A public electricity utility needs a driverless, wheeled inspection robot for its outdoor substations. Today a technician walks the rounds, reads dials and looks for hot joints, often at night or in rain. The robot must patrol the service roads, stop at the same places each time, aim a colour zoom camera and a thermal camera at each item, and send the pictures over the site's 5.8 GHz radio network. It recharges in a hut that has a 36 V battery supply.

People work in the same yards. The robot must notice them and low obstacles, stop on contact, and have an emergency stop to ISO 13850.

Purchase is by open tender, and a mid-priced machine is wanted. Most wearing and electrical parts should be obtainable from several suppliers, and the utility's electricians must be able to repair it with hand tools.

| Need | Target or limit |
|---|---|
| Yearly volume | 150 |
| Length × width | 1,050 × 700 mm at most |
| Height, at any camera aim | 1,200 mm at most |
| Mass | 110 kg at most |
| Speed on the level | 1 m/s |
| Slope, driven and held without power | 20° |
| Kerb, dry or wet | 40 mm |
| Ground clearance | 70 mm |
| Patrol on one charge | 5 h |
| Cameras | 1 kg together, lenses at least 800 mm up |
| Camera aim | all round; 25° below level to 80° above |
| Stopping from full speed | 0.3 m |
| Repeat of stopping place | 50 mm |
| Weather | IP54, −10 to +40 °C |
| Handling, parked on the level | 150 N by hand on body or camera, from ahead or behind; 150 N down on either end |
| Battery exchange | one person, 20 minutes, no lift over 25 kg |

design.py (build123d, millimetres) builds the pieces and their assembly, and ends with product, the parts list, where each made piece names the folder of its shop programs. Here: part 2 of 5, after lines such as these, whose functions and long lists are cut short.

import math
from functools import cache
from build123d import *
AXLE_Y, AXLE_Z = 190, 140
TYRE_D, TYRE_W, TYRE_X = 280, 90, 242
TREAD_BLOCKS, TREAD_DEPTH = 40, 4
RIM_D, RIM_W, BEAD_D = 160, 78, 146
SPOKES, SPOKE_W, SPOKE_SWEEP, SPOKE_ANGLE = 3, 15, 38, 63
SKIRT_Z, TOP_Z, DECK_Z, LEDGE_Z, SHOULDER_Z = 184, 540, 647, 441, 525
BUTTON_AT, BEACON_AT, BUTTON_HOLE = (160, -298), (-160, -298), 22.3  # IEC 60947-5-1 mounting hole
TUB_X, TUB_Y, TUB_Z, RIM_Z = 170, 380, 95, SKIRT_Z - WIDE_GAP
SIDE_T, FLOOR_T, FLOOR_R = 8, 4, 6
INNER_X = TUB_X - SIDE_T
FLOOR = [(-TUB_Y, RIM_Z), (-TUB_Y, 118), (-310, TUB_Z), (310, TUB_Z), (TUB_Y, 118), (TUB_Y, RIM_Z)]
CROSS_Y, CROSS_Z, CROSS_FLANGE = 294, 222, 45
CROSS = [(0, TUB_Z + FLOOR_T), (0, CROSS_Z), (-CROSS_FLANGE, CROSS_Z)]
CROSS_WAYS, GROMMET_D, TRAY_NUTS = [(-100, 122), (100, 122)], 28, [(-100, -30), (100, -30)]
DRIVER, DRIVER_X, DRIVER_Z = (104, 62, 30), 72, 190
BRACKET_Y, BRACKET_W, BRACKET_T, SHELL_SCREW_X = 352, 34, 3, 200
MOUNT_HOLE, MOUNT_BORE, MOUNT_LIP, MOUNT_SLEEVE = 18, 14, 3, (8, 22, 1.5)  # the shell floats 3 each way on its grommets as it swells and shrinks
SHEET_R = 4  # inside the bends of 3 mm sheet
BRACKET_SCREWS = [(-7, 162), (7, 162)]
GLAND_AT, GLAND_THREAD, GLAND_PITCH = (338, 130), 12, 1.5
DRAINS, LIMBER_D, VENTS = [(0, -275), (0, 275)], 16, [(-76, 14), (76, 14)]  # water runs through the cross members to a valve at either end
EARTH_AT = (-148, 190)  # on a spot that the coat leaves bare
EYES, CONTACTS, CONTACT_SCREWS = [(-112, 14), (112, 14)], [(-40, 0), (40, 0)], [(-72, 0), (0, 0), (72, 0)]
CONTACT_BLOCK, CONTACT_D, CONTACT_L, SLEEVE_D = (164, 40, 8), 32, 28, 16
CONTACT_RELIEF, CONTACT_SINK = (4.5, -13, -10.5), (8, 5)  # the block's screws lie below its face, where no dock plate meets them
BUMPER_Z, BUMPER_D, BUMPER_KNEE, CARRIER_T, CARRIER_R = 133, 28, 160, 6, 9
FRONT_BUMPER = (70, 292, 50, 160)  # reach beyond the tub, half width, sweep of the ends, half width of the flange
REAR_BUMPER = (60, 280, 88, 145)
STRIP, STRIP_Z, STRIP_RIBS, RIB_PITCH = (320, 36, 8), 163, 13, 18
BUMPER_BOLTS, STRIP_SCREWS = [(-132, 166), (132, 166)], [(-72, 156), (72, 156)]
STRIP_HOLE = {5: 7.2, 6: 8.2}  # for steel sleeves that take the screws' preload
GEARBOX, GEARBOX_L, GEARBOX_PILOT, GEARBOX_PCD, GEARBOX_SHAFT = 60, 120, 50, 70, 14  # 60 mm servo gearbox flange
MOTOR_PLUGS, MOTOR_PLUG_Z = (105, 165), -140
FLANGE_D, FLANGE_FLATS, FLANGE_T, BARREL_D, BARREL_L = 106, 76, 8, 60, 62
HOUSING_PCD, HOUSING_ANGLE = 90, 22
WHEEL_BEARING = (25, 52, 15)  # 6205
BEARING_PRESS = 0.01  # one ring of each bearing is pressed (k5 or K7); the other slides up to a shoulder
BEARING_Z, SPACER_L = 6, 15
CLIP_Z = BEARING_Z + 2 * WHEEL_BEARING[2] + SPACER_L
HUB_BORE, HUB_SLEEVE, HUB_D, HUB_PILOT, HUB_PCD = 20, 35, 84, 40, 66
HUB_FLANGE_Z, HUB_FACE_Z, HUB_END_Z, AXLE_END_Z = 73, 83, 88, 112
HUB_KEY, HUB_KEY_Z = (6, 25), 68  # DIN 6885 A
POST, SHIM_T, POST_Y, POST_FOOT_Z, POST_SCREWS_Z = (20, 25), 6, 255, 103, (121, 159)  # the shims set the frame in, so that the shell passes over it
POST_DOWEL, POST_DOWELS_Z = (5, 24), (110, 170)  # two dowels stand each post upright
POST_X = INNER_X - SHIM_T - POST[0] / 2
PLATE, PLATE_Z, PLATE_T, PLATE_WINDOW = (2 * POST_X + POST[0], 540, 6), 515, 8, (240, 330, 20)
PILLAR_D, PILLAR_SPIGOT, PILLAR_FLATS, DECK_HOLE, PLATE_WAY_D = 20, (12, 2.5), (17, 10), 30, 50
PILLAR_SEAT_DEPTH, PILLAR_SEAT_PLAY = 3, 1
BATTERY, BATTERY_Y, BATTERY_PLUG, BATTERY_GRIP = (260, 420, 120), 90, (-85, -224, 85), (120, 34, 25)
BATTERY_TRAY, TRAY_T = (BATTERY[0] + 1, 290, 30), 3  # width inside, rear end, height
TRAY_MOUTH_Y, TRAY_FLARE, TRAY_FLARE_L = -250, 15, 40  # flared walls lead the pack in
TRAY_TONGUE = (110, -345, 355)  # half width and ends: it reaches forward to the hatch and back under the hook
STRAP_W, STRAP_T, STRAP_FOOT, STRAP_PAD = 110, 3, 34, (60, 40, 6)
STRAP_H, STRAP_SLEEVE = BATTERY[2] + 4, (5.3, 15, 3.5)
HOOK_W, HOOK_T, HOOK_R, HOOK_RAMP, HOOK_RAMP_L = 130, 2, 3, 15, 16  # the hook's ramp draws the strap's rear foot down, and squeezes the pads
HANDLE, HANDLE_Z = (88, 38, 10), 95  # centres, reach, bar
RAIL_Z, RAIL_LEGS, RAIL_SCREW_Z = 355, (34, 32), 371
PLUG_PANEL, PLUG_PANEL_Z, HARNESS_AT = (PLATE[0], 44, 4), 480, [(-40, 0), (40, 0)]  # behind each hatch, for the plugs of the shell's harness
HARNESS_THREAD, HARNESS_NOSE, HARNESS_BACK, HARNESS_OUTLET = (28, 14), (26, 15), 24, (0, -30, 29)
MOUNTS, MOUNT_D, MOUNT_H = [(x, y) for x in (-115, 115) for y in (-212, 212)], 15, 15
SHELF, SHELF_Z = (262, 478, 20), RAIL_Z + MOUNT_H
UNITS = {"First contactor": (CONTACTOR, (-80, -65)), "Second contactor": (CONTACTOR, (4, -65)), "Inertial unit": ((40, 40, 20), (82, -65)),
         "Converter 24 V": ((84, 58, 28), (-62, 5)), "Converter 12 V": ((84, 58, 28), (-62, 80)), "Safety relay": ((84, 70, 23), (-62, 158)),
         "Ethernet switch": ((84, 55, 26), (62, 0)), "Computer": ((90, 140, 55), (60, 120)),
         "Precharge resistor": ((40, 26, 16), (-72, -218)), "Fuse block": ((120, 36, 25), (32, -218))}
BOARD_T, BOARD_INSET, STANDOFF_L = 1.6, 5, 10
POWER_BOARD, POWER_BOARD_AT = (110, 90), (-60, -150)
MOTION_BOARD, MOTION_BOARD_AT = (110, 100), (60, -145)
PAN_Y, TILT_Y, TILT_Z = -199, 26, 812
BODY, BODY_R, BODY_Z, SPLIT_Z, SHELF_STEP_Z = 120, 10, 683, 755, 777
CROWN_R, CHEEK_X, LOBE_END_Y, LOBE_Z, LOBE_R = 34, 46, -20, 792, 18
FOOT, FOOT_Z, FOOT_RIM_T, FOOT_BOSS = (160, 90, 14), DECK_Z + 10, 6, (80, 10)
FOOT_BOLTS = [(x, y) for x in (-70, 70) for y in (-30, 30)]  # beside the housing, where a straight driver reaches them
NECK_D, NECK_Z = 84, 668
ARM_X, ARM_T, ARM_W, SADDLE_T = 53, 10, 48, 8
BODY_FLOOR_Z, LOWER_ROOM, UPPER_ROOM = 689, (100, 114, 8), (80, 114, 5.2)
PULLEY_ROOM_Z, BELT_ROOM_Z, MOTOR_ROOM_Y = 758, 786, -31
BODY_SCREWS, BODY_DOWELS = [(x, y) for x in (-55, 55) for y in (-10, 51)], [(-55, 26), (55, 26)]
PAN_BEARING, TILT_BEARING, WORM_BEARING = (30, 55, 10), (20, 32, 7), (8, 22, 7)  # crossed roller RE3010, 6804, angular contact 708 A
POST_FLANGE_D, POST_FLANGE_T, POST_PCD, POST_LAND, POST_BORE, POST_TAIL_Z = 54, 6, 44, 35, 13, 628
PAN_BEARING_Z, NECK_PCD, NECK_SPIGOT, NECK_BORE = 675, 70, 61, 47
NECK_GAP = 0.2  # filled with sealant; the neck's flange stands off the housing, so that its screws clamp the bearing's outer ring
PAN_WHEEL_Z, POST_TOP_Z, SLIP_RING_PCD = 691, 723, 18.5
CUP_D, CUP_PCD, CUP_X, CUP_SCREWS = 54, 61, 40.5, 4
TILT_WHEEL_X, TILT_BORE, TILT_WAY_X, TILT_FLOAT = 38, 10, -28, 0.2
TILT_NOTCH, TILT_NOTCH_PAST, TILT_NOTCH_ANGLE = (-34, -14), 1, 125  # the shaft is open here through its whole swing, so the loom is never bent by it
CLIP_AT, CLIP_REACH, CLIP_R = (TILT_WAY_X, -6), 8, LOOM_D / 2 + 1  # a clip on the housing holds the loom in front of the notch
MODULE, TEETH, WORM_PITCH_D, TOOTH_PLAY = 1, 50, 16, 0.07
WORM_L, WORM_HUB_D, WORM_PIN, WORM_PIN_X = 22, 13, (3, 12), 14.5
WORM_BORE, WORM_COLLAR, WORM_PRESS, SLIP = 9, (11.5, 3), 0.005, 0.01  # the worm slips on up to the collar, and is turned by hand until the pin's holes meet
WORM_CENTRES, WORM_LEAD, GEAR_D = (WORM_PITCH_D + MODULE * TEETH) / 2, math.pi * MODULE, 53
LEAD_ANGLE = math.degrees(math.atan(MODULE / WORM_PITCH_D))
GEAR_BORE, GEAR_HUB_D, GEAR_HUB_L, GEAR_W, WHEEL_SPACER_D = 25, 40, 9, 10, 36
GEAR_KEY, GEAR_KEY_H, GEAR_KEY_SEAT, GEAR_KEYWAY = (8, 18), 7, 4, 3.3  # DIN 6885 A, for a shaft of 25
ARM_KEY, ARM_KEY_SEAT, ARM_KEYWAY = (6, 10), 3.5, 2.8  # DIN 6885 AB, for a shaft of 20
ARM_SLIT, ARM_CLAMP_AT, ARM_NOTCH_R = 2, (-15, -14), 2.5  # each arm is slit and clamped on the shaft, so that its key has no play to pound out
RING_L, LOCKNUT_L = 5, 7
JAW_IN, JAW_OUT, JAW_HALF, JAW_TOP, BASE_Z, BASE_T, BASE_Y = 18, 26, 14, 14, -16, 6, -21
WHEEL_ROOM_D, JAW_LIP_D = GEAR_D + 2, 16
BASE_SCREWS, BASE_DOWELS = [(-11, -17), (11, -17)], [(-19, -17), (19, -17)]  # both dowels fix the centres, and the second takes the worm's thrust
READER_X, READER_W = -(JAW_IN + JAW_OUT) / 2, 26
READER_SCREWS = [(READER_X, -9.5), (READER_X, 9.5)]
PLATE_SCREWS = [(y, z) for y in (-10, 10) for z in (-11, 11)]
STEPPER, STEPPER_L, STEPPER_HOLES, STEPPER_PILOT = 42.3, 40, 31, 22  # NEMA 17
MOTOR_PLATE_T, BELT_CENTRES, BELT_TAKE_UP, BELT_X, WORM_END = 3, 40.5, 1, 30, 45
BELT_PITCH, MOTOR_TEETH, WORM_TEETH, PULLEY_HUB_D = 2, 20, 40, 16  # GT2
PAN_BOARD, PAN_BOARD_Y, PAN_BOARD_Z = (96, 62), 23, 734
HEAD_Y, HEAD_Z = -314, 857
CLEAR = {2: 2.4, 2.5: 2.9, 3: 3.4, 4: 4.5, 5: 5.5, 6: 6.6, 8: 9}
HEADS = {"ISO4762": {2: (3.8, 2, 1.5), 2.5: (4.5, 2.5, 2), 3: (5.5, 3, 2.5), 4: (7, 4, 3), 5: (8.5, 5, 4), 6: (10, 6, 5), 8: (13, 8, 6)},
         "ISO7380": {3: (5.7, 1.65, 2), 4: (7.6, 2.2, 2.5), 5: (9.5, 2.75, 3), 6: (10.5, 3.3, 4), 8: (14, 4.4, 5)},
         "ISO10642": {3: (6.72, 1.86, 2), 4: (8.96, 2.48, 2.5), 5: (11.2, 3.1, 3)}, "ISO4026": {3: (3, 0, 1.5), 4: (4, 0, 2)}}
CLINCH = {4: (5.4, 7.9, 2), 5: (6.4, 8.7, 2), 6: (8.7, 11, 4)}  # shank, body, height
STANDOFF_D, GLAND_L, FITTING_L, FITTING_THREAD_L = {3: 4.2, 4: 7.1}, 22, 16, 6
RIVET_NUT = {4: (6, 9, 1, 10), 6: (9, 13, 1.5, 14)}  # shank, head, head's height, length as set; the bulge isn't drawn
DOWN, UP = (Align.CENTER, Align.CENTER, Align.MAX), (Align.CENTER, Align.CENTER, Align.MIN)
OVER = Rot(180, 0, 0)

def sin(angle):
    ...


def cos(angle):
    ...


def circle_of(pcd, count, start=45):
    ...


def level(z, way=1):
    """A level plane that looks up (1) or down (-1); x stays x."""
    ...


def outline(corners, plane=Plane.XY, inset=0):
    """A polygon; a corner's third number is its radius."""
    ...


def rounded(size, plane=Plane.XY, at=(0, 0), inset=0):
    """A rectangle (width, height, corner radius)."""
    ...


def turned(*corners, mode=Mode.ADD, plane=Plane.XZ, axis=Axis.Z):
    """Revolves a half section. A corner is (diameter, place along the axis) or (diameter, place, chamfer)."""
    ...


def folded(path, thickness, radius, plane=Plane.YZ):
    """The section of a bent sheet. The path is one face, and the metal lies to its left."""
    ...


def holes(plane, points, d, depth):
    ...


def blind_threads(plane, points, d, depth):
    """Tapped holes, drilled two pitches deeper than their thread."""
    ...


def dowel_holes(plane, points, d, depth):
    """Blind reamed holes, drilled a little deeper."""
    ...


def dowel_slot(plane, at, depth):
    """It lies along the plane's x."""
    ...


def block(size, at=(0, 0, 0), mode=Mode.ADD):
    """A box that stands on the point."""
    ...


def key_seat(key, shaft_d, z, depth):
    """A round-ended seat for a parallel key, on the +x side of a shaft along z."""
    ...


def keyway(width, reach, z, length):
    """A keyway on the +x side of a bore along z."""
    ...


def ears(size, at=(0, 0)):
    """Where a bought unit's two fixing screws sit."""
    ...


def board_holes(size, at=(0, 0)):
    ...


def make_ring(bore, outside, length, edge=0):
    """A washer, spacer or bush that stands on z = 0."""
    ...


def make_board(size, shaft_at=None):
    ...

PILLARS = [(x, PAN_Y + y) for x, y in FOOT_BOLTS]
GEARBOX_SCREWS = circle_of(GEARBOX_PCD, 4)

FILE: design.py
HOUSING_SCREWS = [(i * HOUSING_PCD / 2 * cos(HOUSING_ANGLE), j * HOUSING_PCD / 2 * sin(HOUSING_ANGLE)) for i in (-1, 1) for j in (-1, 1)]
AXLES = [(-AXLE_Y, AXLE_Z), (AXLE_Y, AXLE_Z)]
SIDE_TAPS = {6: [(y + u, z + v) for y, z in AXLES for u, v in HOUSING_SCREWS],
             5: [(j * BRACKET_Y + y, z) for j in (-1, 0, 1) for y, z in BRACKET_SCREWS],
             GLAND_THREAD: [(j * GLAND_AT[0], GLAND_AT[1]) for j in (-1, 1)]}
SIDE_HOLES = {CLEAR[5]: [(y + u, z + v) for y, z in AXLES for u, v in GEARBOX_SCREWS],
              CLEAR[8]: [(j * POST_Y, z) for j in (-1, 1) for z in POST_SCREWS_Z]}
SIDE_DOWELS = [(j * POST_Y, z) for j in (-1, 1) for z in POST_DOWELS_Z]


def slope_plane(end):
    """The underside of the floor's slope at the front (-1) or rear (1)."""
    top, foot = Vector(0, end * FLOOR[4][0], FLOOR[4][1]), Vector(0, end * FLOOR[3][0], FLOOR[3][1])
    across = Vector(end, 0, 0)
    return Plane((top + foot) / 2, x_dir=-across, z_dir=(top - foot).cross(across))


def end_wall(end):
    """The outer face of the tub's front (-1) or rear (1) wall; its y is the height."""
    return Plane((0, end * TUB_Y, 0), x_dir=(-end, 0, 0), z_dir=(0, end, 0))


@cache
def make_side_plate():
    with BuildPart() as plate:
        extrude(outline([FLOOR[0], *[(*corner, FLOOR_R + FLOOR_T) for corner in FLOOR[1:-1]], FLOOR[-1]]), amount=SIDE_T, dir=(0, 0, 1))
        holes(level(SIDE_T), AXLES, GEARBOX_PILOT, SIDE_T)
        holes(level(SIDE_T), SIDE_DOWELS, POST_DOWEL[0], SIDE_T)
        for d, points in (SIDE_TAPS | SIDE_HOLES).items():
            holes(level(SIDE_T), points, d, SIDE_T)
    return plate.part


@cache
def make_tub_floor():
    with BuildPart() as floor:
        extrude(folded(FLOOR, FLOOR_T, FLOOR_R), amount=INNER_X, both=True)
        for end in (-1, 1):
            holes(end_wall(end), BUMPER_BOLTS, CLINCH[6][0], FLOOR_T)
            holes(end_wall(end), STRIP_SCREWS, CLINCH[5][0], FLOOR_T)
        holes(slope_plane(-1), EYES, CLINCH[6][0], FLOOR_T)
        holes(slope_plane(-1), VENTS, GLAND_THREAD, FLOOR_T)
        holes(level(TUB_Z, -1), DRAINS, GLAND_THREAD, FLOOR_T)
        holes(level(TUB_Z, -1), [(0, 0)], BUTTON_HOLE, FLOOR_T)
        holes(slope_plane(1), CONTACTS, SLEEVE_D + 0.5, FLOOR_T)
        holes(slope_plane(1), CONTACT_SCREWS, 4, FLOOR_T)
    return floor.part


CROSS_FACE = Plane((0, 0, 0), x_dir=(-1, 0, 0), z_dir=(0, 1, 0))
DRIVER_SCREWS = [point for side in (-1, 1) for point in ears(DRIVER, (side * DRIVER_X, DRIVER_Z))]


@cache
def make_cross_member():
    with BuildPart() as member:
        extrude(folded(CROSS, FLOOR_T, FLOOR_R), amount=INNER_X, both=True)
        for side in (-1, 1):  # the web stops short of the shell's rim, and the flange of the posts
            block((SHIM_T, 2 * CROSS_FLANGE + 2, CROSS_Z - RIM_Z), (side * (INNER_X - SHIM_T / 2), 0, RIM_Z), Mode.SUBTRACT)
            block((POST[0] + SHIM_T + 1, 2 * CROSS_FLANGE + 2, 30), (side * (POST_X + SHIM_T / 2 - 0.5), 0, CROSS_Z - 14), Mode.SUBTRACT)
        holes(CROSS_FACE, CROSS_WAYS, GROMMET_D, FLOOR_T)
        holes(CROSS_FACE, [CROSS[0]], LIMBER_D, FLOOR_T)
        holes(CROSS_FACE, [EARTH_AT], CLINCH[5][0], FLOOR_T)
        holes(CROSS_FACE, DRIVER_SCREWS, 4, FLOOR_T)
        holes(level(CROSS_Z), TRAY_NUTS, CLINCH[4][0], FLOOR_T)
    return member.part


BRACKET_TOP = SKIRT_Z - RIVET_NUT[6][2] - MOUNT_SLEEVE[2] - MOUNT_LIP
BRACKET = [(0, 153), (0, BRACKET_TOP), (SHELL_SCREW_X - TUB_X + 16, BRACKET_TOP)][::-1]


@cache
def make_shell_bracket():
    with BuildPart() as bracket:
        extrude(folded(BRACKET, BRACKET_T, SHEET_R, Plane.XZ), amount=BRACKET_W / 2, both=True)
        holes(Plane.YZ.offset(BRACKET_T), BRACKET_SCREWS, CLEAR[5], BRACKET_T)
        holes(level(BRACKET_TOP), [(SHELL_SCREW_X - TUB_X, 0)], MOUNT_HOLE, BRACKET_T)
    return bracket.part


def bumper_line(bumper, back=0, shorter=0):
    """The corners of a bumper's middle line, or of a line behind it; ahead is -y."""
    _, half, swept, _ = bumper
    slope = math.atan2(swept, half - BUMPER_KNEE)
    knee = (BUMPER_KNEE - back * math.tan(slope / 2), back, 150 - back)
    end = (half - back * math.sin(slope) - shorter * math.cos(slope), swept + back * math.cos(slope) - shorter * math.sin(slope))
    return [(-end[0], end[1]), (-knee[0], *knee[1:]), knee, end]


def carrier_path(bumper):
    return [(0, -CARRIER_T / 2), (bumper[0], -CARRIER_T / 2), (bumper[0], RIM_Z - BUMPER_Z)]


def bumper_carrier(bumper):
    """A plate that holds the sensing edge, with a flange for the tub's end wall."""
    reach, _, _, flange = bumper
    front, back = bumper_line(bumper, 6, 10), bumper_line(bumper, 18, 10)
    heel = reach - CARRIER_R - CARRIER_T - 2
    with BuildPart() as carrier:
        extrude(folded([(heel - 1, -CARRIER_T / 2), *carrier_path(bumper)[1:]], CARRIER_T, CARRIER_R), amount=flange, both=True)
        wing = [back[3], (flange + 8, heel)]
        extrude(outline(front + wing + [(-x, y) for x, y in wing[::-1]]), amount=CARRIER_T / 2, both=True)
        wall = Plane((0, reach, -BUMPER_Z), x_dir=(-1, 0, 0), z_dir=(0, 1, 0))
        holes(wall, BUMPER_BOLTS, CLEAR[6], CARRIER_T)
        holes(wall, STRIP_SCREWS, CLEAR[5], CARRIER_T)
    return carrier.part


@cache
def make_front_carrier():
    return bumper_carrier(FRONT_BUMPER)


@cache
def make_rear_carrier():
    return bumper_carrier(REAR_BUMPER)


@cache
def make_bumper_edge(bumper):
    with BuildPart() as edge:
        with BuildLine() as middle:
            FilletPolyline(*[corner[:2] for corner in bumper_line(bumper)], radius=bumper_line(bumper)[1][2])
        ends = [Plane(middle.wire() @ t, z_dir=middle.wire() % t * way) for t, way in ((0, 1), (1, -1))]
        with BuildSketch(ends[0]):
            Circle(BUMPER_D / 2)
        sweep(path=middle.wire())
        with BuildPart(*ends, mode=Mode.PRIVATE) as caps:
            Cylinder(BUMPER_D / 2 + 1, 12)
            fillet(caps.edges().filter_by(GeomType.CIRCLE), 4)
        add(caps.part)
        front, back = bumper_line(bumper, 6, 9), bumper_line(bumper, 40, 9)
        extrude(outline(front + [back[3], back[0]]), amount=CARRIER_T / 2, both=True, mode=Mode.SUBTRACT)
    return edge.part


STRIP_GROOVES = [x for k in range(STRIP_RIBS) if (x := (k - STRIP_RIBS // 2) * RIB_PITCH) not in dict(STRIP_SCREWS)]


@cache
def make_ribbed_strip():
    with BuildPart() as strip:
        block(STRIP)
        for x in STRIP_GROOVES:
            block((6, STRIP[1], 2), (x, 0, STRIP[2] - 2), Mode.SUBTRACT)
        holes(level(STRIP[2]), [(x, z - STRIP_Z) for x, z in BUMPER_BOLTS], STRIP_HOLE[6], STRIP[2])
        holes(level(STRIP[2]), [(x, z - STRIP_Z) for x, z in STRIP_SCREWS], STRIP_HOLE[5], STRIP[2])
    return strip.part


@cache
def make_eye_bolt():
    with BuildPart() as eye:
        turned((0, -10), (6, -10, 0.6), (6, 0), (14, 0), (14, 2), (8, 5), (0, 5))
        with Locations(Location((0, 0, 15), (90, 0, 0))):
            Torus(11.5, 2.2)
    return eye.part


@cache
def make_contact_block():
    with BuildPart() as insulator:
        block(CONTACT_BLOCK, (0, 0, -CONTACT_BLOCK[2]))
        with Locations(*CONTACTS):
            Cylinder(SLEEVE_D / 2, FLOOR_T + 4, align=UP)
        holes(level(FLOOR_T + 4), CONTACTS, CLEAR[6], 20)
        holes(Plane.XY, CONTACT_SCREWS, CLEAR[4], CONTACT_BLOCK[2])
        holes(level(-CONTACT_BLOCK[2], -1), CONTACT_SCREWS, *CONTACT_SINK)
    return insulator.part


@cache
def make_charging_contact():
    with BuildPart() as contact:
        turned((0, -CONTACT_L), (6, -CONTACT_L, 0.8), (6, CONTACT_RELIEF[1]), CONTACT_RELIEF[:2], CONTACT_RELIEF[::2], (6, CONTACT_RELIEF[2]),
               (6, 0), (CONTACT_D, 0, 0.3), (CONTACT_D, 5, 2), (0, 5))
    return contact.part


# ------------------------------------------------------------------ wheel drive; z runs outward from the tub's side

HOUSING_SPIGOT_L, SEAL_Z = 4.8, CLIP_Z + 3.5
O_RING_GROOVE = (47.6, -3.2, -1.2)  # for an O-ring 47 x 1.5
CLIP_GROOVE = (55, CLIP_Z, CLIP_Z + 2.15)  # DIN 472, 52 mm bore
HUB_SCREWS = circle_of(HUB_PCD, SPOKES, 0)
GEARBOX_KEY_END = 18


@cache
def make_bearing_housing():
    seat, spigot = WHEEL_BEARING[1], GEARBOX_PILOT - 0.03
    with BuildPart() as housing:
        turned((40, -HOUSING_SPIGOT_L), (spigot, -HOUSING_SPIGOT_L, 0.5), (spigot, O_RING_GROOVE[1]), O_RING_GROOVE[:2], O_RING_GROOVE[::2],
               (spigot, O_RING_GROOVE[2]), (spigot, 0), (FLANGE_D, 0, 0.5), (FLANGE_D, FLANGE_T, 0.5), (BARREL_D, FLANGE_T), (BARREL_D, BARREL_L, 0.5),
               (seat, BARREL_L, 0.8), (seat, CLIP_GROOVE[2]), CLIP_GROOVE[::2], CLIP_GROOVE[:2], (seat, CLIP_Z), (seat, BEARING_Z), (40, BEARING_Z))
        block((FLANGE_D + 2, FLANGE_FLATS, 100), (0, 0, -10), Mode.INTERSECT)
        holes(level(FLANGE_T), GEARBOX_SCREWS, CLEAR[5], FLANGE_T)
        holes(level(FLANGE_T), HOUSING_SCREWS, CLEAR[6], FLANGE_T)
    return housing.part


def make_outer_spacer():
    return make_ring(44, WHEEL_BEARING[1] - 0.2, SPACER_L, 0.3)


def make_inner_spacer():
    return make_ring(WHEEL_BEARING[0] + 0.2, 31, SPACER_L, 0.3)


AXLE_RELIEF, AXLE_DRILL, AXLE_BORE_END = (13, HUB_END_Z - 2, HUB_END_Z + 2), GEARBOX_SHAFT - 1, 26
KEYWAY_RELIEF = (19.6, GEARBOX_KEY_END + 1, AXLE_BORE_END - 2)  # the keyway's tool and its chips run out into it


@cache
def make_axle():
    journal, seat = WHEEL_BEARING[0] + BEARING_PRESS, HUB_BORE - 0.03
    with BuildPart() as axle:
        turned((0, AXLE_BORE_END), (AXLE_DRILL, AXLE_BORE_END), (AXLE_DRILL, KEYWAY_RELIEF[2]), KEYWAY_RELIEF[::2], KEYWAY_RELIEF[:2], (GEARBOX_SHAFT, KEYWAY_RELIEF[1]),
               (GEARBOX_SHAFT, -2, 0.5), (32, -2, 0.5), (32, BEARING_Z), (journal, BEARING_Z), (journal, CLIP_Z - 0.5, 0.8),
               (seat, CLIP_Z - 0.5), (seat, AXLE_RELIEF[1], 0.8), AXLE_RELIEF[:2], AXLE_RELIEF[::2], (16, AXLE_RELIEF[2]), (16, AXLE_END_Z, 1.4), (0, AXLE_END_Z))
        keyway(5, GEARBOX_SHAFT / 2 + 2.3, -2, GEARBOX_KEY_END + 3)
        key_seat(HUB_KEY, HUB_BORE, HUB_KEY_Z, 3.5)
    return axle.part


@cache
def make_hub():
    with BuildPart() as hub:
        turned((HUB_BORE, CLIP_Z, 0.5), (HUB_SLEEVE - 2, CLIP_Z), (HUB_SLEEVE - 2, CLIP_Z + 1), (HUB_SLEEVE, CLIP_Z + 3), (HUB_SLEEVE, HUB_FLANGE_Z),
               (HUB_D, HUB_FLANGE_Z, 0.5), (HUB_D, HUB_FACE_Z, 0.5), (HUB_PILOT - 0.05, HUB_FACE_Z), (HUB_PILOT - 0.05, HUB_END_Z, 0.8), (HUB_BORE, HUB_END_Z, 0.5))
        keyway(HUB_KEY[0], HUB_BORE / 2 + 2.8, CLIP_Z, HUB_END_Z - CLIP_Z)
        holes(level(HUB_FACE_Z), HUB_SCREWS, CLEAR[8], HUB_FACE_Z - HUB_FLANGE_Z)
    return hub.part


@cache
def make_rim():
    back = TYRE_X - TUB_X - RIM_W / 2
    face = back + RIM_W
    with BuildPart() as rim:
        with BuildSketch(level(HUB_FACE_Z)):
            Circle(27)
            for k in range(SPOKES):
                root = k * 360 / SPOKES
                with BuildLine(mode=Mode.PRIVATE) as spine:
                    ThreePointArc(*[(r * cos(root - turn), r * sin(root - turn)) for r, turn in ((22, -2), (44, SPOKE_SWEEP / 4), (66, SPOKE_SWEEP))])
                SlotArc(spine.wire(), SPOKE_W)
            with Locations(*HUB_SCREWS):
                Circle(8)
            Circle(BEAD_D / 2 - 4, mode=Mode.INTERSECT)
        extrude(amount=face - HUB_FACE_Z)
        turned((0, face - 10), (54, face - 10), (126, face - 0.5), (126, face + 1), (0, face + 1), mode=Mode.SUBTRACT)
        turned((BEAD_D - 8, back), (RIM_D, back, 1), (RIM_D, back + 4), (BEAD_D, back + 4), (BEAD_D, face - 4), (RIM_D, face - 4), (RIM_D, face, 1),
               (BEAD_D - 14, face, 1), (BEAD_D - 14, face - 5), (BEAD_D - 9, face - 9))
        holes(level(face), [(0, 0)], HUB_PILOT, RIM_W)
        holes(level(HUB_FACE_Z + 12), HUB_SCREWS, 8, 12)
    return rim.part


@cache
def make_tyre():
    mid, half, bead, r = TYRE_X - TUB_X, TYRE_W / 2, RIM_W / 2 - 4, TYRE_D / 2
    outside = [(BEAD_D / 2, bead), (RIM_D / 2 + 0.5, bead), (RIM_D / 2 + 2, half - 4), (r - 38, half, 40), (r, half, 20)]
    inside = [(r - 10, half - 7, 16), (RIM_D / 2 + 8, half - 7, 6), (BEAD_D / 2 + 4, bead - 8), (BEAD_D / 2, bead - 8)]
    near = inside + outside
    with BuildPart() as tyre:
        revolve(outline([(x, mid + z, *e) for x, z, *e in near] + [(x, mid - z, *e) for x, z, *e in near[::-1]], Plane.XZ), Axis.Z)
        for z in (mid - 22, mid, mid + 22):
            turned((TYRE_D - 2 * TREAD_DEPTH, z - 1.5), (TYRE_D + 2, z - 1.5), (TYRE_D + 2, z + 1.5), (TYRE_D - 2 * TREAD_DEPTH, z + 1.5), mode=Mode.SUBTRACT)
        with BuildPart(mode=Mode.PRIVATE) as grooves:
            for side in (-1, 1):
                with PolarLocations(0, TREAD_BLOCKS, start_angle=(2 + side) * 90 / TREAD_BLOCKS):
                    side_view = [(r - 3.5, mid), (r + 1, mid), (r + 1, mid + side * half), (r - 17, mid + side * half), (r - 9, mid + side * (half - 8)), (r - 3.5, mid + side * 26)]
                    add(extrude(outline(side_view, Plane.XZ), amount=2, both=True, mode=Mode.PRIVATE))
        add(grooves.part, mode=Mode.SUBTRACT)
    return tyre.part


@cache
def make_gearmotor():
    """The motor lies along +x, its plugs toward the middle of the tub."""
    motor_z = -SIDE_T - GEARBOX_L + GEARBOX / 2
    with BuildPart() as case:
        extrude(rounded((GEARBOX, GEARBOX, 4), level(-SIDE_T)), amount=-14)
        turned((0, motor_z), (GEARBOX - 2, motor_z), (GEARBOX - 2, -SIDE_T), (GEARBOX_PILOT, -SIDE_T), (GEARBOX_PILOT, 3 - SIDE_T, 0.5), (0, 3 - SIDE_T))
        for start, length, size in ((-30, 80, GEARBOX), (50, 72, GEARBOX - 2), (122, 36, GEARBOX), (158, 22, GEARBOX - 6)):
            extrude(rounded((size, size, 7), Plane.YZ.offset(start), (0, motor_z)), amount=length)
        with Locations(*[(x, 0, MOTOR_PLUG_Z) for x in MOTOR_PLUGS]):
            Cylinder(8, motor_z - MOTOR_PLUG_Z, align=UP)
        holes(level(-SIDE_T), GEARBOX_SCREWS, 5, 12)
        holes(level(3 - SIDE_T), [(0, 0)], 17.1, 20)
    return case.part


@cache
def make_gearmotor_shaft():
    with BuildPart() as shaft:
        turned((0, -16.9 - SIDE_T), (17, -16.9 - SIDE_T), (17, -3), (GEARBOX_SHAFT, -3), (GEARBOX_SHAFT, 23, 0.6), (0, 23))
        block((3, 4.96, GEARBOX_KEY_END), (GEARBOX_SHAFT / 2 + 0.5, 0, 0))
    return shaft.part


# ------------------------------------------------------------------ frame and electronics

POSTS = [(i * POST_X, j * POST_Y) for i in (-1, 1) for j in (-1, 1)]
TRAY_SCREWS = [(x, j * (CROSS_Y + y)) for x, y in TRAY_NUTS for j in (-1, 1)]
STRAP_END = BATTERY[1] / 2 + 0.5
STRAP_SCREWS = [(x, 16 - STRAP_END - STRAP_FOOT) for x in (-30, 30)]
HOOK_Y = STRAP_END + STRAP_FOOT - 10  # where the ramp ends
STRAP_HOOKS = [(x, HOOK_Y + 20) for x in (-50, 0, 50)]
HOOK = [(HOOK_Y - HOOK_RAMP_L * cos(HOOK_RAMP), HOOK_RAMP_L * sin(HOOK_RAMP)), (HOOK_Y, 0), (HOOK_Y + 30, 0)]
STRAP_FRONT = Plane((0, -STRAP_END - STRAP_T, HANDLE_Z), x_dir=(1, 0, 0), z_dir=(0, -1, 0))
HANDLE_SCREWS = [(-HANDLE[0] / 2, 0), (HANDLE[0] / 2, 0)]
STRAP = [(-STRAP_END - STRAP_FOOT, 0), (-STRAP_END, 0), (-STRAP_END, STRAP_H), (STRAP_END, STRAP_H), (STRAP_END, 0), (STRAP_END + STRAP_FOOT, 0)]
RAIL = [(-RAIL_LEGS[0], -TRAY_T), (0, -TRAY_T), (0, RAIL_LEGS[1] - TRAY_T)]
RAIL_X, RAIL_END = POST_X - POST[0] / 2, POST_Y + POST[1] / 2
PLUG_PANEL_SCREWS = [(-POST_X, 0), (POST_X, 0)]
BOARD_SCREWS = board_holes(POWER_BOARD, POWER_BOARD_AT) + board_holes(MOTION_BOARD, MOTION_BOARD_AT)
UNIT_SCREWS = [point for size, at in UNITS.values() for point in ears(size, at)]


def channel(size):
    return [(-size[0] / 2, size[2]), (-size[0] / 2, 0), (size[0] / 2, 0), (size[0] / 2, size[2])]


TRAY_PATH = channel((BATTERY_TRAY[0] + 2 * TRAY_T, *BATTERY_TRAY[1:]))
FLARE_Y, FLARE_Z = TRAY_MOUTH_Y - 12, 10
FLARE = [(TRAY_PATH[-1][0] + TRAY_FLARE_L * sin(TRAY_FLARE), FLARE_Y - TRAY_FLARE_L * cos(TRAY_FLARE)), (TRAY_PATH[-1][0], FLARE_Y), (TRAY_PATH[-1][0], TRAY_MOUTH_Y)]

@cache
def make_post():
    with BuildPart() as post:
        block((*POST, PLATE_Z - POST_FOOT_Z), (0, 0, POST_FOOT_Z))
        blind_threads(level(PLATE_Z), [(0, 0)], 8, 20)
        holes(Plane.YZ.offset(POST[0] / 2), [(0, z) for z in POST_SCREWS_Z], 8, POST[0])
        holes(Plane.YZ.offset(POST[0] / 2), [(0, z) for z in POST_DOWELS_Z], POST_DOWEL[0], POST[0])
        holes(Plane.YZ.offset(POST[0] / 2), [(0, RAIL_SCREW_Z)], 6, POST[0])
        holes(Plane.XZ.offset(POST[1] / 2), [(0, PLUG_PANEL_Z)], 5, POST[1])
    return post.part


@cache
def make_post_shim():
    with BuildPart() as shim:
        extrude(rounded((POST[1], RIM_Z - POST_FOOT_Z, 2), at=(0, (RIM_Z + POST_FOOT_Z) / 2)), amount=SHIM_T)
        holes(level(SHIM_T), [(0, z) for z in POST_SCREWS_Z], CLEAR[8], SHIM_T)
        holes(level(SHIM_T), [(0, z) for z in POST_DOWELS_Z], CLEAR[POST_DOWEL[0]], SHIM_T)
    return shim.part


@cache
def make_deck_plate():
    with BuildPart() as plate:
        extrude(rounded(PLATE), amount=PLATE_T)
        extrude(rounded(PLATE_WINDOW, at=(0, 70)), amount=PLATE_T, mode=Mode.SUBTRACT)
        holes(level(PLATE_T), POSTS + PILLARS, CLEAR[8], PLATE_T)
        holes(level(PLATE_T), PILLARS, PILLAR_SPIGOT[0], PILLAR_SEAT_DEPTH)
        holes(level(PLATE_T), [(0, PAN_Y)], PLATE_WAY_D, PLATE_T)
    return plate.part


PILLAR_L = FOOT_Z - PLATE_Z - PLATE_T


@cache
def make_pillar():
    """One spigot locates it in the deck plate, the other locates the pan foot; a spanner holds it by the flats."""
    (d, length), (flats, flats_l) = PILLAR_SPIGOT, PILLAR_FLATS
    lower, upper, top = d - 0.04, d - 0.1, PILLAR_L + length
    with BuildPart() as pillar:
        turned((0, -length), (lower, -length, 0.6), (lower, 0), (PILLAR_D, 0, 0.5), (PILLAR_D, PILLAR_L, 1), (upper, PILLAR_L), (upper, top, 0.6), (0, top))
        for side in (-1, 1):
            block((PILLAR_D, 4, flats_l), (0, side * (flats / 2 + 2), 0), Mode.SUBTRACT)
        blind_threads(level(-length, -1), [(0, 0)], 8, 22)
        blind_threads(level(top), [(0, 0)], 6, 15)
    return pillar.part


@cache
def make_plug_panel():
    with BuildPart() as panel:
        extrude(rounded(PLUG_PANEL), amount=TRAY_T)
        holes(level(TRAY_T), PLUG_PANEL_SCREWS, CLEAR[5] + 0.5, TRAY_T)
        holes(level(TRAY_T), HARNESS_AT, HARNESS_THREAD[0] + 0.3, TRAY_T)
    return panel.part


@cache
def make_battery_tray():
    with BuildPart() as tray:
        extrude(folded(FLARE, TRAY_T, SHEET_R, level(FLARE_Z)), amount=BATTERY_TRAY[2] - FLARE_Z, dir=(0, 0, 1))
        mirror(about=Plane.YZ)
        extrude(folded(TRAY_PATH, TRAY_T, SHEET_R, Plane.XZ.offset(-TRAY_MOUTH_Y)), amount=BATTERY_TRAY[1] - TRAY_MOUTH_Y, dir=(0, 1, 0))
        half, front, rear = TRAY_TONGUE
        extrude(rounded((2 * half, rear - front, 10), at=(0, (front + rear) / 2)), amount=TRAY_T)
        with Locations(level(TRAY_T)), Locations(*TRAY_SCREWS):
            CounterSinkHole(CLEAR[4] / 2, HEADS["ISO10642"][4][0] / 2, counter_sink_angle=90)
        holes(level(TRAY_T), [(x, BATTERY_Y + y) for x, y in STRAP_SCREWS + STRAP_HOOKS], CLINCH[5][0], TRAY_T)
    return tray.part


@cache
def make_battery_strap():
    with BuildPart() as strap:
        extrude(folded(STRAP, STRAP_T, SHEET_R), amount=STRAP_W / 2, both=True)
        holes(level(STRAP_T), STRAP_SCREWS, CLEAR[5] + 1, STRAP_T)
        with Locations(STRAP_FRONT.offset(-STRAP_T).location * OVER), Locations(*HANDLE_SCREWS):
            CounterSinkHole(CLEAR[4] / 2, HEADS["ISO10642"][4][0] / 2, STRAP_T + 1, counter_sink_angle=90)
    return strap.part


@cache
def make_strap_hook():
    with BuildPart() as hook:
        extrude(folded(HOOK, HOOK_T, HOOK_R), amount=HOOK_W / 2, both=True)
        holes(level(HOOK_T), STRAP_HOOKS, CLEAR[5], HOOK_T)
    return hook.part


@cache
def make_handle():
    centres, reach, bar = HANDLE
    with BuildPart() as handle:
        with BuildLine(Plane.XZ) as bow:
            FilletPolyline((-centres / 2, 0), (-centres / 2, reach), (centres / 2, reach), (centres / 2, 0), radius=12)
        with BuildSketch(), Locations(HANDLE_SCREWS[0]):
            Circle(bar / 2)
        sweep(path=bow.wire())
        holes(level(0, -1), HANDLE_SCREWS, 4, 12)
    return handle.part


@cache
def make_battery():
    with BuildPart() as pack:
        block(BATTERY)
        fillet(pack.edges(), 4)
        block((36, 14, 20), Vector(BATTERY_PLUG) + (0, 7, -10))
        for side in (-1, 1):  # a carrying grip in each side
            grip = rounded((*BATTERY_GRIP[:2], 12), Plane.YZ.offset(side * BATTERY[0] / 2), (0, BATTERY[2] - 40))
            extrude(grip, amount=-side * BATTERY_GRIP[2], mode=Mode.SUBTRACT)
    return pack.part


@cache
def make_shelf_rail():
    with BuildPart() as rail:
        extrude(folded(RAIL, TRAY_T, SHEET_R, Plane.XZ), amount=RAIL_END, both=True)
        holes(Plane.YZ, [(j * POST_Y, RAIL_SCREW_Z - RAIL_Z) for j in (-1, 1)], CLEAR[6], TRAY_T)
        holes(Plane.XY, [(x - RAIL_X, y) for x, y in MOUNTS + [EARTH_AT] if x > 0], CLINCH[4][0], TRAY_T)
    return rail.part


@cache
def make_rubber_mount():
    with BuildPart() as mount:
        turned((0, -8), (4, -8, 0.4), (4, 0), (MOUNT_D, 0), (MOUNT_D, MOUNT_H), (4, MOUNT_H), (4, MOUNT_H - 6), (0, MOUNT_H - 6))
    return mount.part


@cache
def make_electronics_tray():
    with BuildPart() as tray:
        extrude(folded(channel(SHELF), TRAY_T, SHEET_R, Plane.XZ), amount=SHELF[1] / 2, both=True)
        holes(level(TRAY_T), MOUNTS, CLEAR[4], TRAY_T)
        holes(level(TRAY_T), UNIT_SCREWS, CLINCH[4][0], TRAY_T)
        holes(level(TRAY_T), BOARD_SCREWS, STANDOFF_D[3], TRAY_T)
    return tray.part


def make_power_board():
    return make_board(POWER_BOARD)


def make_motion_board():
    return make_board(MOTION_BOARD)


# ------------------------------------------------------------------ worm drive, the same for pan and tilt
# The worm lies along x with its pulley at +x, the wheel is toward +y and the motor toward +z.

WORM_TIP_D, WORM_ROOT_D = WORM_PITCH_D + 2 * MODULE, WORM_PITCH_D - 2.5 * MODULE
WORM_GROOVE_FLOOR = WORM_LEAD / 2 - 2.5 * MODULE * sin(20) / cos(20)
WORM_FLAT = (BELT_X + 8, 0.5)
GEAR_L = GEAR_HUB_L + GEAR_W
JAW_FACE = Plane.YZ.offset(JAW_OUT)
STEPPER_SCREWS = [(i * STEPPER_HOLES / 2, j * STEPPER_HOLES / 2) for i in (-1, 1) for j in (-1, 1)]
WORM_JOURNALS = (-JAW_IN - WORM_BEARING[2], JAW_IN)
WORM_SHOULDER, PULLEY_SEAT_X = WORM_COLLAR[1] - JAW_IN, JAW_IN + WORM_BEARING[2] + 1


@cache
def make_worm_shaft():
    journal, seat, end, collar = WORM_BEARING[0] + WORM_PRESS, WORM_BORE - SLIP, WORM_BEARING[0] - SLIP, WORM_COLLAR[0]
    with BuildPart() as shaft:
        turned((0, WORM_JOURNALS[0]), (journal, WORM_JOURNALS[0], 0.4), (journal, -JAW_IN), (collar, -JAW_IN), (collar, WORM_SHOULDER), (seat, WORM_SHOULDER),
               (seat, JAW_IN - 0.3, 0.3), (journal, JAW_IN - 0.3), (journal, PULLEY_SEAT_X), (end, PULLEY_SEAT_X), (end, WORM_END, 0.4), (0, WORM_END))
        block((2, journal, WORM_END - WORM_FLAT[0]), (WORM_BEARING[0] / 2 + 1 - WORM_FLAT[1], 0, WORM_FLAT[0]), Mode.SUBTRACT)
        holes(Plane.YZ.offset(seat), [(0, WORM_PIN_X)], WORM_PIN[0], 2 * seat)
    return shaft.part


@cache
def make_worm():
    """Along z; right-handed, one start. The bearings' preload holds it between the shaft's collar and one inner ring."""
    depth = (WORM_TIP_D - WORM_ROOT_D) / 2 + 0.2
    mouth = WORM_GROOVE_FLOOR / 2 + depth * sin(20) / cos(20)
    flank = [(WORM_ROOT_D / 2, WORM_GROOVE_FLOOR / 2), (WORM_ROOT_D / 2 + depth, mouth)]
    groove = Solid.sweep(outline(flank + [(r, -z) for r, z in flank[::-1]], Plane.XZ).face(), Edge.make_helix(WORM_LEAD, WORM_LEAD, WORM_PITCH_D / 2), is_frenet=True)
    with BuildPart() as worm:
        turned((WORM_BORE, JAW_IN, 0.3), (WORM_HUB_D, JAW_IN, 0.6), (WORM_HUB_D, WORM_L / 2), (WORM_TIP_D, WORM_L / 2, 2.4),
               (WORM_TIP_D, -WORM_L / 2, 2.4), (WORM_HUB_D, -WORM_L / 2), (WORM_HUB_D, WORM_SHOULDER, 0.6), (WORM_BORE, WORM_SHOULDER, 0.3))
        for k in range(-4, 4):
            add(Pos(0, 0, k * WORM_LEAD) * groove, mode=Mode.SUBTRACT)
        holes(Plane.YZ.offset(WORM_HUB_D), [(0, WORM_PIN_X)], WORM_PIN[0], 2 * WORM_HUB_D)
    return worm.part


@cache
def make_worm_wheel():
    """Hub first; at the middle of the face a tooth points along +x. The throat and the teeth wrap round the worm."""
    pitch_r, middle = MODULE * TEETH / 2, GEAR_HUB_L + GEAR_W / 2
    base_r = pitch_r * cos(20)
    involute = lambda r: math.degrees(math.tan(math.acos(base_r / r)) - math.acos(base_r / r))
    half_gap = lambda r: 90 / TEETH + math.degrees(TOOTH_PLAY / 2 / pitch_r) - involute(pitch_r) + involute(r)
    flank = [(r * cos(half_gap(r)), r * sin(half_gap(r))) for r in (pitch_r - 1.25 * MODULE, pitch_r, pitch_r + 2 * MODULE)]
    with BuildSketch() as gap:
        with BuildLine():
            ThreePointArc(*flank)
            Line(flank[-1], (flank[-1][0], -flank[-1][1]))
            ThreePointArc(*[(x, -y) for x, y in flank[::-1]])
            Line((flank[0][0], -flank[0][1]), flank[0])
        make_face()
    # Each hobbed gap is drawn as a ring a little larger than the worm, leant by the lead angle
    hob_axis = Axis((WORM_CENTRES + 5, 0, 0), (0, 1, 0))
    hob = Rot(-LEAD_ANGLE, 0, 0) * Solid.revolve(gap.sketch.face().rotate(hob_axis, -50), 100, hob_axis)
    with BuildPart() as wheel:
        turned((GEAR_BORE, 0, 0.5), (GEAR_HUB_D, 0, 0.5), (GEAR_HUB_D, GEAR_HUB_L), (GEAR_D, GEAR_HUB_L, 0.5), (GEAR_D, GEAR_L, 0.5), (GEAR_BORE, GEAR_L, 0.5))
        with Locations((0, 0, middle)):
            Torus(WORM_CENTRES, WORM_PITCH_D / 2 - MODULE, mode=Mode.SUBTRACT)
        add([Rot(0, 0, (k + 0.5) * 360 / TEETH) * Pos(0, 0, middle) * hob for k in range(TEETH)], mode=Mode.SUBTRACT)
        keyway(GEAR_KEY[0], GEAR_BORE / 2 + GEAR_KEYWAY, 0, GEAR_L)
    return wheel.part


@cache
def make_worm_bracket():
    with BuildPart() as bracket:
        block((2 * JAW_OUT, JAW_HALF - BASE_Y, BASE_T), (0, (JAW_HALF + BASE_Y) / 2, BASE_Z))
        for side in (-1, 1):
            block((JAW_OUT - JAW_IN, 2 * JAW_HALF, JAW_TOP - BASE_Z), (side * (JAW_OUT + JAW_IN) / 2, 0, BASE_Z))
        holes(level(JAW_TOP), [(0, WORM_CENTRES)], WHEEL_ROOM_D, JAW_TOP - BASE_Z)
        holes(JAW_FACE, [(0, 0)], WORM_BEARING[1], JAW_OUT - WORM_JOURNALS[0])
        holes(JAW_FACE, [(0, 0)], JAW_LIP_D, 2 * JAW_OUT)
        blind_threads(JAW_FACE, PLATE_SCREWS, 3, 6)
        blind_threads(level(JAW_TOP), READER_SCREWS, 2.5, 4.5)
        holes(level(BASE_Z + BASE_T), BASE_SCREWS + BASE_DOWELS[1:], 4, BASE_T)
        dowel_slot(level(BASE_Z + BASE_T), BASE_DOWELS[0], BASE_T)
    return bracket.part


@cache
def make_motor_plate():
    half, foot = STEPPER / 2, BELT_CENTRES - STEPPER / 2
    side = [(JAW_HALF + 1, BASE_Z + 0.5, 1), (JAW_HALF + 1, foot - 4, 3), (half, foot + 1, 3), (half, foot + STEPPER, 6)]
    with BuildPart() as plate:
        extrude(outline(side + [(-x, *rest) for x, *rest in side[::-1]]), amount=MOTOR_PLATE_T)
        holes(level(MOTOR_PLATE_T), [(0, 0)], JAW_LIP_D, MOTOR_PLATE_T)
        with BuildSketch():  # slots, to tension the belt
            with Locations((0, BELT_CENTRES)):
                SlotCenterToCenter(BELT_TAKE_UP, STEPPER_PILOT + 0.4, rotation=90)
                with Locations(*STEPPER_SCREWS):
                    SlotCenterToCenter(BELT_TAKE_UP, CLEAR[3], rotation=90)
        extrude(amount=MOTOR_PLATE_T, mode=Mode.SUBTRACT)
        with Locations(level(MOTOR_PLATE_T)), Locations(*PLATE_SCREWS):
            CounterSinkHole(CLEAR[3] / 2, HEADS["ISO10642"][3][0] / 2, counter_sink_angle=90)
    return plate.part


@cache
def make_stepper():
    with BuildPart() as motor:
        block((STEPPER, STEPPER, STEPPER_L), (0, 0, -STEPPER_L))
        chamfer(motor.edges().filter_by(Axis.Z), 4)
        Cylinder(STEPPER_PILOT / 2, 1.8, align=UP)
        holes(Plane.XY, STEPPER_SCREWS, 3, 4.5)
        holes(level(2), [(0, 0)], 5.1, 8)
        holes(level(-6), [(0, 0)], 22.2, 28)
    return motor.part


@cache
def make_stepper_rotor():
    with BuildPart() as rotor:
        turned((0, -33.9), (22, -33.9), (22, -6.1), (5, -6.1), (5, 20, 0.3), (0, 20))
        block((2, 5, 14), (3, 0, 6), Mode.SUBTRACT)
    return rotor.part


def pulley_d(teeth):
    return teeth * BELT_PITCH / math.pi - 0.5


@cache
def make_pulley(teeth, bore):
    d = pulley_d(teeth)
    with BuildPart() as pulley:
        turned((bore, 0), (d + 3, 0), (d + 3, 0.8), (d, 0.8), (d, 7.2), (d + 3, 7.2), (d + 3, 8), (PULLEY_HUB_D, 8), (PULLEY_HUB_D, 15), (bore, 15))
        holes(level(7.2), circle_of(d - 0.3, teeth, 0), 1.15, 6.4)
        holes(Plane.YZ.offset(PULLEY_HUB_D / 2), [(0, 11.5)], 3, PULLEY_HUB_D / 2)
    return pulley.part


@cache
def make_belt():
    big, small = pulley_d(WORM_TEETH) / 2, pulley_d(MOTOR_TEETH) / 2
    lean = math.degrees(math.asin((big - small) / BELT_CENTRES))
    with BuildPart() as belt:
        with BuildSketch():
            for thick, mode in ((0.8, Mode.ADD), (0, Mode.SUBTRACT)):
                low, high = big + thick, small + thick
                a, b = (low * cos(lean), low * sin(lean)), (high * cos(lean), BELT_CENTRES + high * sin(lean))
                with BuildLine():
                    Line(a, b)
                    ThreePointArc(b, (0, BELT_CENTRES + high), (-b[0], b[1]))
                    Line((-b[0], b[1]), (-a[0], a[1]))
                    ThreePointArc((-a[0], a[1]), (0, -low), a)
                make_face(mode=mode)
        extrude(amount=6)
    return belt.part


@cache
def make_locknut():
    with BuildPart() as nut:
        turned((25, 0), (38, 0, 0.8), (38, LOCKNUT_L, 0.8), (25, LOCKNUT_L))
        with PolarLocations(19, 4):
            Box(4, 5, LOCKNUT_L, align=UP, mode=Mode.SUBTRACT)
    return nut.part


@cache
def make_encoder_reader():
    with BuildPart() as reader:
        extrude(rounded((JAW_OUT + 9, READER_W, 2), level(JAW_TOP), ((9 - JAW_OUT) / 2, 0)), amount=BOARD_T)
        block((6, 4, JAW_TOP - GEAR_W / 2 - RING_L - 0.5), (0, READER_W / 2 - 2, GEAR_W / 2 + RING_L + 0.5))
        block((5, 10, 3), (READER_X, 0, JAW_TOP + BOARD_T))
        holes(level(JAW_TOP + BOARD_T), READER_SCREWS, CLEAR[2.5], BOARD_T)
    return reader.part


# ------------------------------------------------------------------ pan-tilt unit

POST_FLANGE_Z, PAN_BEARING_TOP = FOOT_Z + FOOT_BOSS[1] - POST_FLANGE_T, PAN_BEARING_Z + PAN_BEARING[2]
CUP_GROOVE = (51.6, CUP_X + 2, CUP_X + 4)  # for an O-ring 51 x 1.5
POST_SCREWS, NECK_SCREWS, SLIP_RING_SCREWS = circle_of(POST_PCD, 4), circle_of(NECK_PCD, 6, 0), circle_of(SLIP_RING_PCD, 3, 90)
POST_RELIEF = (22.8, PAN_WHEEL_Z + GEAR_L + 1.5, PAN_WHEEL_Z + GEAR_L + 4.5)
PAN_MODULE = Plane((0, -WORM_CENTRES, BODY_FLOOR_Z - BASE_Z))
TILT_MODULE = Plane((UPPER_ROOM[0] / 2 + BASE_Z, TILT_Y, TILT_Z - WORM_CENTRES), x_dir=(0, -1, 0), z_dir=(-1, 0, 0))
PAN_MODULE_SCREWS, PAN_MODULE_DOWELS = ([(x, y - WORM_CENTRES) for x, y in points] for points in (BASE_SCREWS, BASE_DOWELS))
TILT_MODULE_SCREWS, TILT_MODULE_DOWELS = ([(TILT_Y - x, TILT_Z - WORM_CENTRES + y) for x, y in points] for points in (BASE_SCREWS, BASE_DOWELS))
PAN_BOARD_SCREWS = board_holes(PAN_BOARD, (0, PAN_BOARD_Y))
CUP_HOLES = circle_of(CUP_PCD, CUP_SCREWS)
TILT_RELIEF = (22.8, TILT_WHEEL_X - GEAR_L - 4.5, TILT_WHEEL_X - GEAR_L - 1.5)
TILT_THREAD_X = TILT_WHEEL_X - GEAR_L - RING_L - LOCKNUT_L - 1.5
TILT_WAIST_X, CLIP_SCREW = TILT_FLOAT - CUP_X + 2, (CLIP_AT[0] + CLIP_REACH, CLIP_AT[1])
NOTCH_FLOOR = Plane((0, 0, 0), x_dir=(0, 0, 1), z_dir=(cos(TILT_NOTCH_ANGLE), sin(TILT_NOTCH_ANGLE), 0)).offset(-TILT_NOTCH_PAST)
ARM_END = ARM_X + ARM_T
ELBOW_RELIEF, ELBOW_THREAD_L = (18.4, ARM_END, ARM_END + 2), 10
SADDLE_Z = HEAD_Z - SADDLE_T - TILT_Z
ARM_CLAMP = Plane((*ARM_CLAMP_AT, ARM_T / 2), x_dir=(1, 0, 0), z_dir=(0, -1, 0))
ARM_KEY_X = ARM_X + ARM_T / 2 - 0.5
ARM_SEAT, ARM_SEAT_X = (ARM_KEY[0], ARM_KEY[1] + ARM_KEY[0] / 2), ARM_KEY_X + ARM_KEY[0] / 4  # the cutter runs on past the key's square end
ARM_SCREWS = [(SADDLE_Z + SADDLE_T / 2, y) for y in (-15, 15)]


def foot_seats():
    """A round seat places the foot on the pillars and a slot clocks it; the other two spigots have play."""
    d = PILLAR_SPIGOT[0]
    with BuildSketch() as seats:
        with Locations(FOOT_BOLTS[0]):
            Circle(d / 2)
        with Locations(FOOT_BOLTS[2]):
            SlotCenterToCenter(PILLAR_SEAT_PLAY, d)
        with Locations(*FOOT_BOLTS[1::2]):
            Circle((d + PILLAR_SEAT_PLAY) / 2)
    return seats.sketch


@cache
def make_pan_foot():
    with BuildPart() as foot:
        extrude(rounded(FOOT), amount=FOOT_RIM_T)
        Cylinder(FOOT_BOSS[0] / 2, FOOT_BOSS[1], align=UP)
        holes(level(FOOT_BOSS[1]), [(0, 0)], POST_FLANGE_D, POST_FLANGE_T)
        holes(level(FOOT_BOSS[1]), [(0, 0)], PILLAR_D + 2, FOOT_BOSS[1])
        holes(level(FOOT_RIM_T), FOOT_BOLTS, CLEAR[6], FOOT_RIM_T)
        extrude(foot_seats(), amount=PILLAR_SEAT_DEPTH, mode=Mode.SUBTRACT)
        with Locations(level(0, -1)), Locations(*POST_SCREWS):
            CounterSinkHole(CLEAR[5] / 2, HEADS["ISO10642"][5][0] / 2, counter_sink_angle=90)
    return foot.part


@cache
def make_pan_post():
    """Its tail leads the cables through the deck."""
    journal, flange, land_z, step_z = PAN_BEARING[0], POST_FLANGE_D - 0.1, POST_FLANGE_Z + POST_FLANGE_T, PAN_BEARING_TOP - 0.5
    with BuildPart() as post:
        turned((POST_BORE, POST_TAIL_Z, 0.8), (PILLAR_D, POST_TAIL_Z, 1.5), (PILLAR_D, POST_FLANGE_Z), (flange, POST_FLANGE_Z, 0.5), (flange, land_z, 0.3), (POST_LAND, land_z),
               (POST_LAND, PAN_BEARING_Z, 0.5), (journal, PAN_BEARING_Z), (journal, step_z, 0.5), (GEAR_BORE, step_z), (GEAR_BORE, POST_RELIEF[1]), POST_RELIEF[:2],
               POST_RELIEF[::2], (GEAR_BORE, POST_RELIEF[2]), (GEAR_BORE, POST_TOP_Z, 1), (POST_BORE, POST_TOP_Z, 0.3))
        key_seat(GEAR_KEY, GEAR_BORE, PAN_WHEEL_Z + GEAR_L / 2, GEAR_KEY_SEAT)
        holes(level(land_z), POST_SCREWS, 5, POST_FLANGE_T)
        blind_threads(level(POST_TOP_Z), SLIP_RING_SCREWS, 2, 5)
    return post.part


@cache
def make_pan_neck():
    """It clamps the bearing's outer ring against the housing's floor."""
    seat, spigot, top = PAN_BEARING[1] - BEARING_PRESS, NECK_SPIGOT - 0.04, PAN_BEARING_TOP - 0.4
    flange_z = BODY_Z - NECK_GAP
    with BuildPart() as neck:
        turned((NECK_BORE, NECK_Z, 0.4), (NECK_D, NECK_Z, 1), (NECK_D, flange_z, 0.3), (spigot, flange_z), (spigot, top, 0.4), (seat, top, 0.5), (seat, PAN_BEARING_Z),
               (NECK_BORE, PAN_BEARING_Z))
        holes(level(BODY_Z), NECK_SCREWS, CLEAR[4], BODY_Z - NECK_Z)
        holes(level(NECK_Z + 4.5), NECK_SCREWS, 8, 4.5)
    return neck.part


def make_wheel_spacer():
    return make_ring(GEAR_BORE + 0.1, WHEEL_SPACER_D, PAN_WHEEL_Z - PAN_BEARING_TOP, 0.3)


@cache
def make_lower_housing():
    with BuildPart() as housing:
        extrude(rounded((BODY, BODY, BODY_R), level(BODY_Z)), amount=SPLIT_Z - BODY_Z)
        chamfer(housing.faces().sort_by(Axis.Z)[0].edges(), 6)
        extrude(rounded(LOWER_ROOM, level(BODY_FLOOR_Z)), amount=SPLIT_Z - BODY_FLOOR_Z, mode=Mode.SUBTRACT)
        floor, thick = level(BODY_FLOOR_Z), BODY_FLOOR_Z - BODY_Z
        holes(floor, [(0, 0)], NECK_BORE, thick)
        holes(level(BODY_Z, -1), [(0, 0)], NECK_SPIGOT, PAN_BEARING_TOP - BODY_Z)
        holes(floor, NECK_SCREWS + PAN_MODULE_DOWELS, 4, thick)
        holes(floor, PAN_MODULE_SCREWS, CLEAR[4], thick)
        holes(floor, PAN_BOARD_SCREWS, 3, thick)
        blind_threads(level(SPLIT_Z), BODY_SCREWS, 4, 10)
        dowel_holes(level(SPLIT_Z), BODY_DOWELS, 4, 6)
    return housing.part


def crown():
    """The side view of the upper housing: a lobe over the belts, and a crown round the tilt axis."""
    lobe_y = LOBE_R - BODY / 2
    span = Vector(TILT_Y - lobe_y, TILT_Z - LOBE_Z)
    angle = 90 + math.degrees(math.atan2(span.Y, span.X) + math.asin((CROWN_R - LOBE_R) / span.length))
    on_lobe, on_crown = (lobe_y + LOBE_R * cos(angle), LOBE_Z + LOBE_R * sin(angle)), (TILT_Y + CROWN_R * cos(angle), TILT_Z + CROWN_R * sin(angle))
    with BuildSketch(Plane.YZ) as sketch:
        with BuildLine():
            Polyline((-BODY / 2, LOBE_Z), (-BODY / 2, SPLIT_Z), (BODY / 2, SPLIT_Z), (BODY / 2, TILT_Z))
            ThreePointArc((BODY / 2, TILT_Z), (TILT_Y, TILT_Z + CROWN_R), on_crown)
            Line(on_crown, on_lobe)
            RadiusArc(on_lobe, (-BODY / 2, LOBE_Z), -LOBE_R)
        make_face()
    return sketch.sketch


def motor_room():
    return (UPPER_ROOM[0], UPPER_ROOM[1] / 2 - MOTOR_ROOM_Y, UPPER_ROOM[2]), (0, (UPPER_ROOM[1] / 2 + MOTOR_ROOM_Y) / 2)


@cache
def make_upper_housing():
    with BuildPart() as housing:
        extrude(crown(), amount=BODY / 2, both=True)
        fillet([edge for edge in housing.edges() if abs(edge.center().X) > CHEEK_X and edge.center().Z > SPLIT_Z + 1], BODY_R)
        for side in (-1, 1):  # room for the arms to swing
            block((BODY / 2, BODY, BODY), (side * (CHEEK_X + BODY / 4), LOBE_END_Y + BODY / 2, SHELF_STEP_Z), Mode.SUBTRACT)
        inside = housing.edges().filter_by(Axis.X).filter_by(lambda e: abs(e.center().Y - LOBE_END_Y) + abs(e.center().Z - SHELF_STEP_Z) < 0.01)
        fillet(inside, 5.5)
        extrude(rounded(LOWER_ROOM, level(SPLIT_Z)), amount=PULLEY_ROOM_Z - SPLIT_Z, mode=Mode.SUBTRACT)
        extrude(rounded(UPPER_ROOM, level(SPLIT_Z)), amount=BELT_ROOM_Z - SPLIT_Z, mode=Mode.SUBTRACT)
        extrude(rounded(motor_room()[0], level(SPLIT_Z), motor_room()[1]), amount=TILT_Z - SPLIT_Z, mode=Mode.SUBTRACT)
        holes(Plane.YZ.offset(BODY / 2), [(TILT_Y, TILT_Z)], CUP_D, BODY)
        for side in (-1, 1):
            blind_threads(Plane((side * CHEEK_X, TILT_Y, TILT_Z), x_dir=(0, 1, 0), z_dir=(side, 0, 0)), CUP_HOLES, 3, 7)
        holes(Plane.YZ.offset(BODY / 2), TILT_MODULE_SCREWS, CLEAR[4], BODY / 2 - UPPER_ROOM[0] / 2)
        holes(Plane.YZ.offset(BODY / 2), TILT_MODULE_SCREWS, 8, 9)
        holes(Plane.YZ.offset(BODY / 2), TILT_MODULE_DOWELS, 4, BODY / 2 - UPPER_ROOM[0] / 2)
        blind_threads(level(TILT_Z, -1), [(CLIP_SCREW[0], -CLIP_SCREW[1])], 3, 7)
        holes(level(SHELF_STEP_Z), BODY_SCREWS, CLEAR[4], SHELF_STEP_Z - SPLIT_Z)
        in_slot, in_hole = [(x, -y) for x, y in BODY_DOWELS]
        dowel_slot(level(SPLIT_Z, -1), in_slot, 5)
        dowel_holes(level(SPLIT_Z, -1), [in_hole], 4, 5)
    return housing.part


CUP_LIP_X = CUP_X + TILT_BEARING[2]
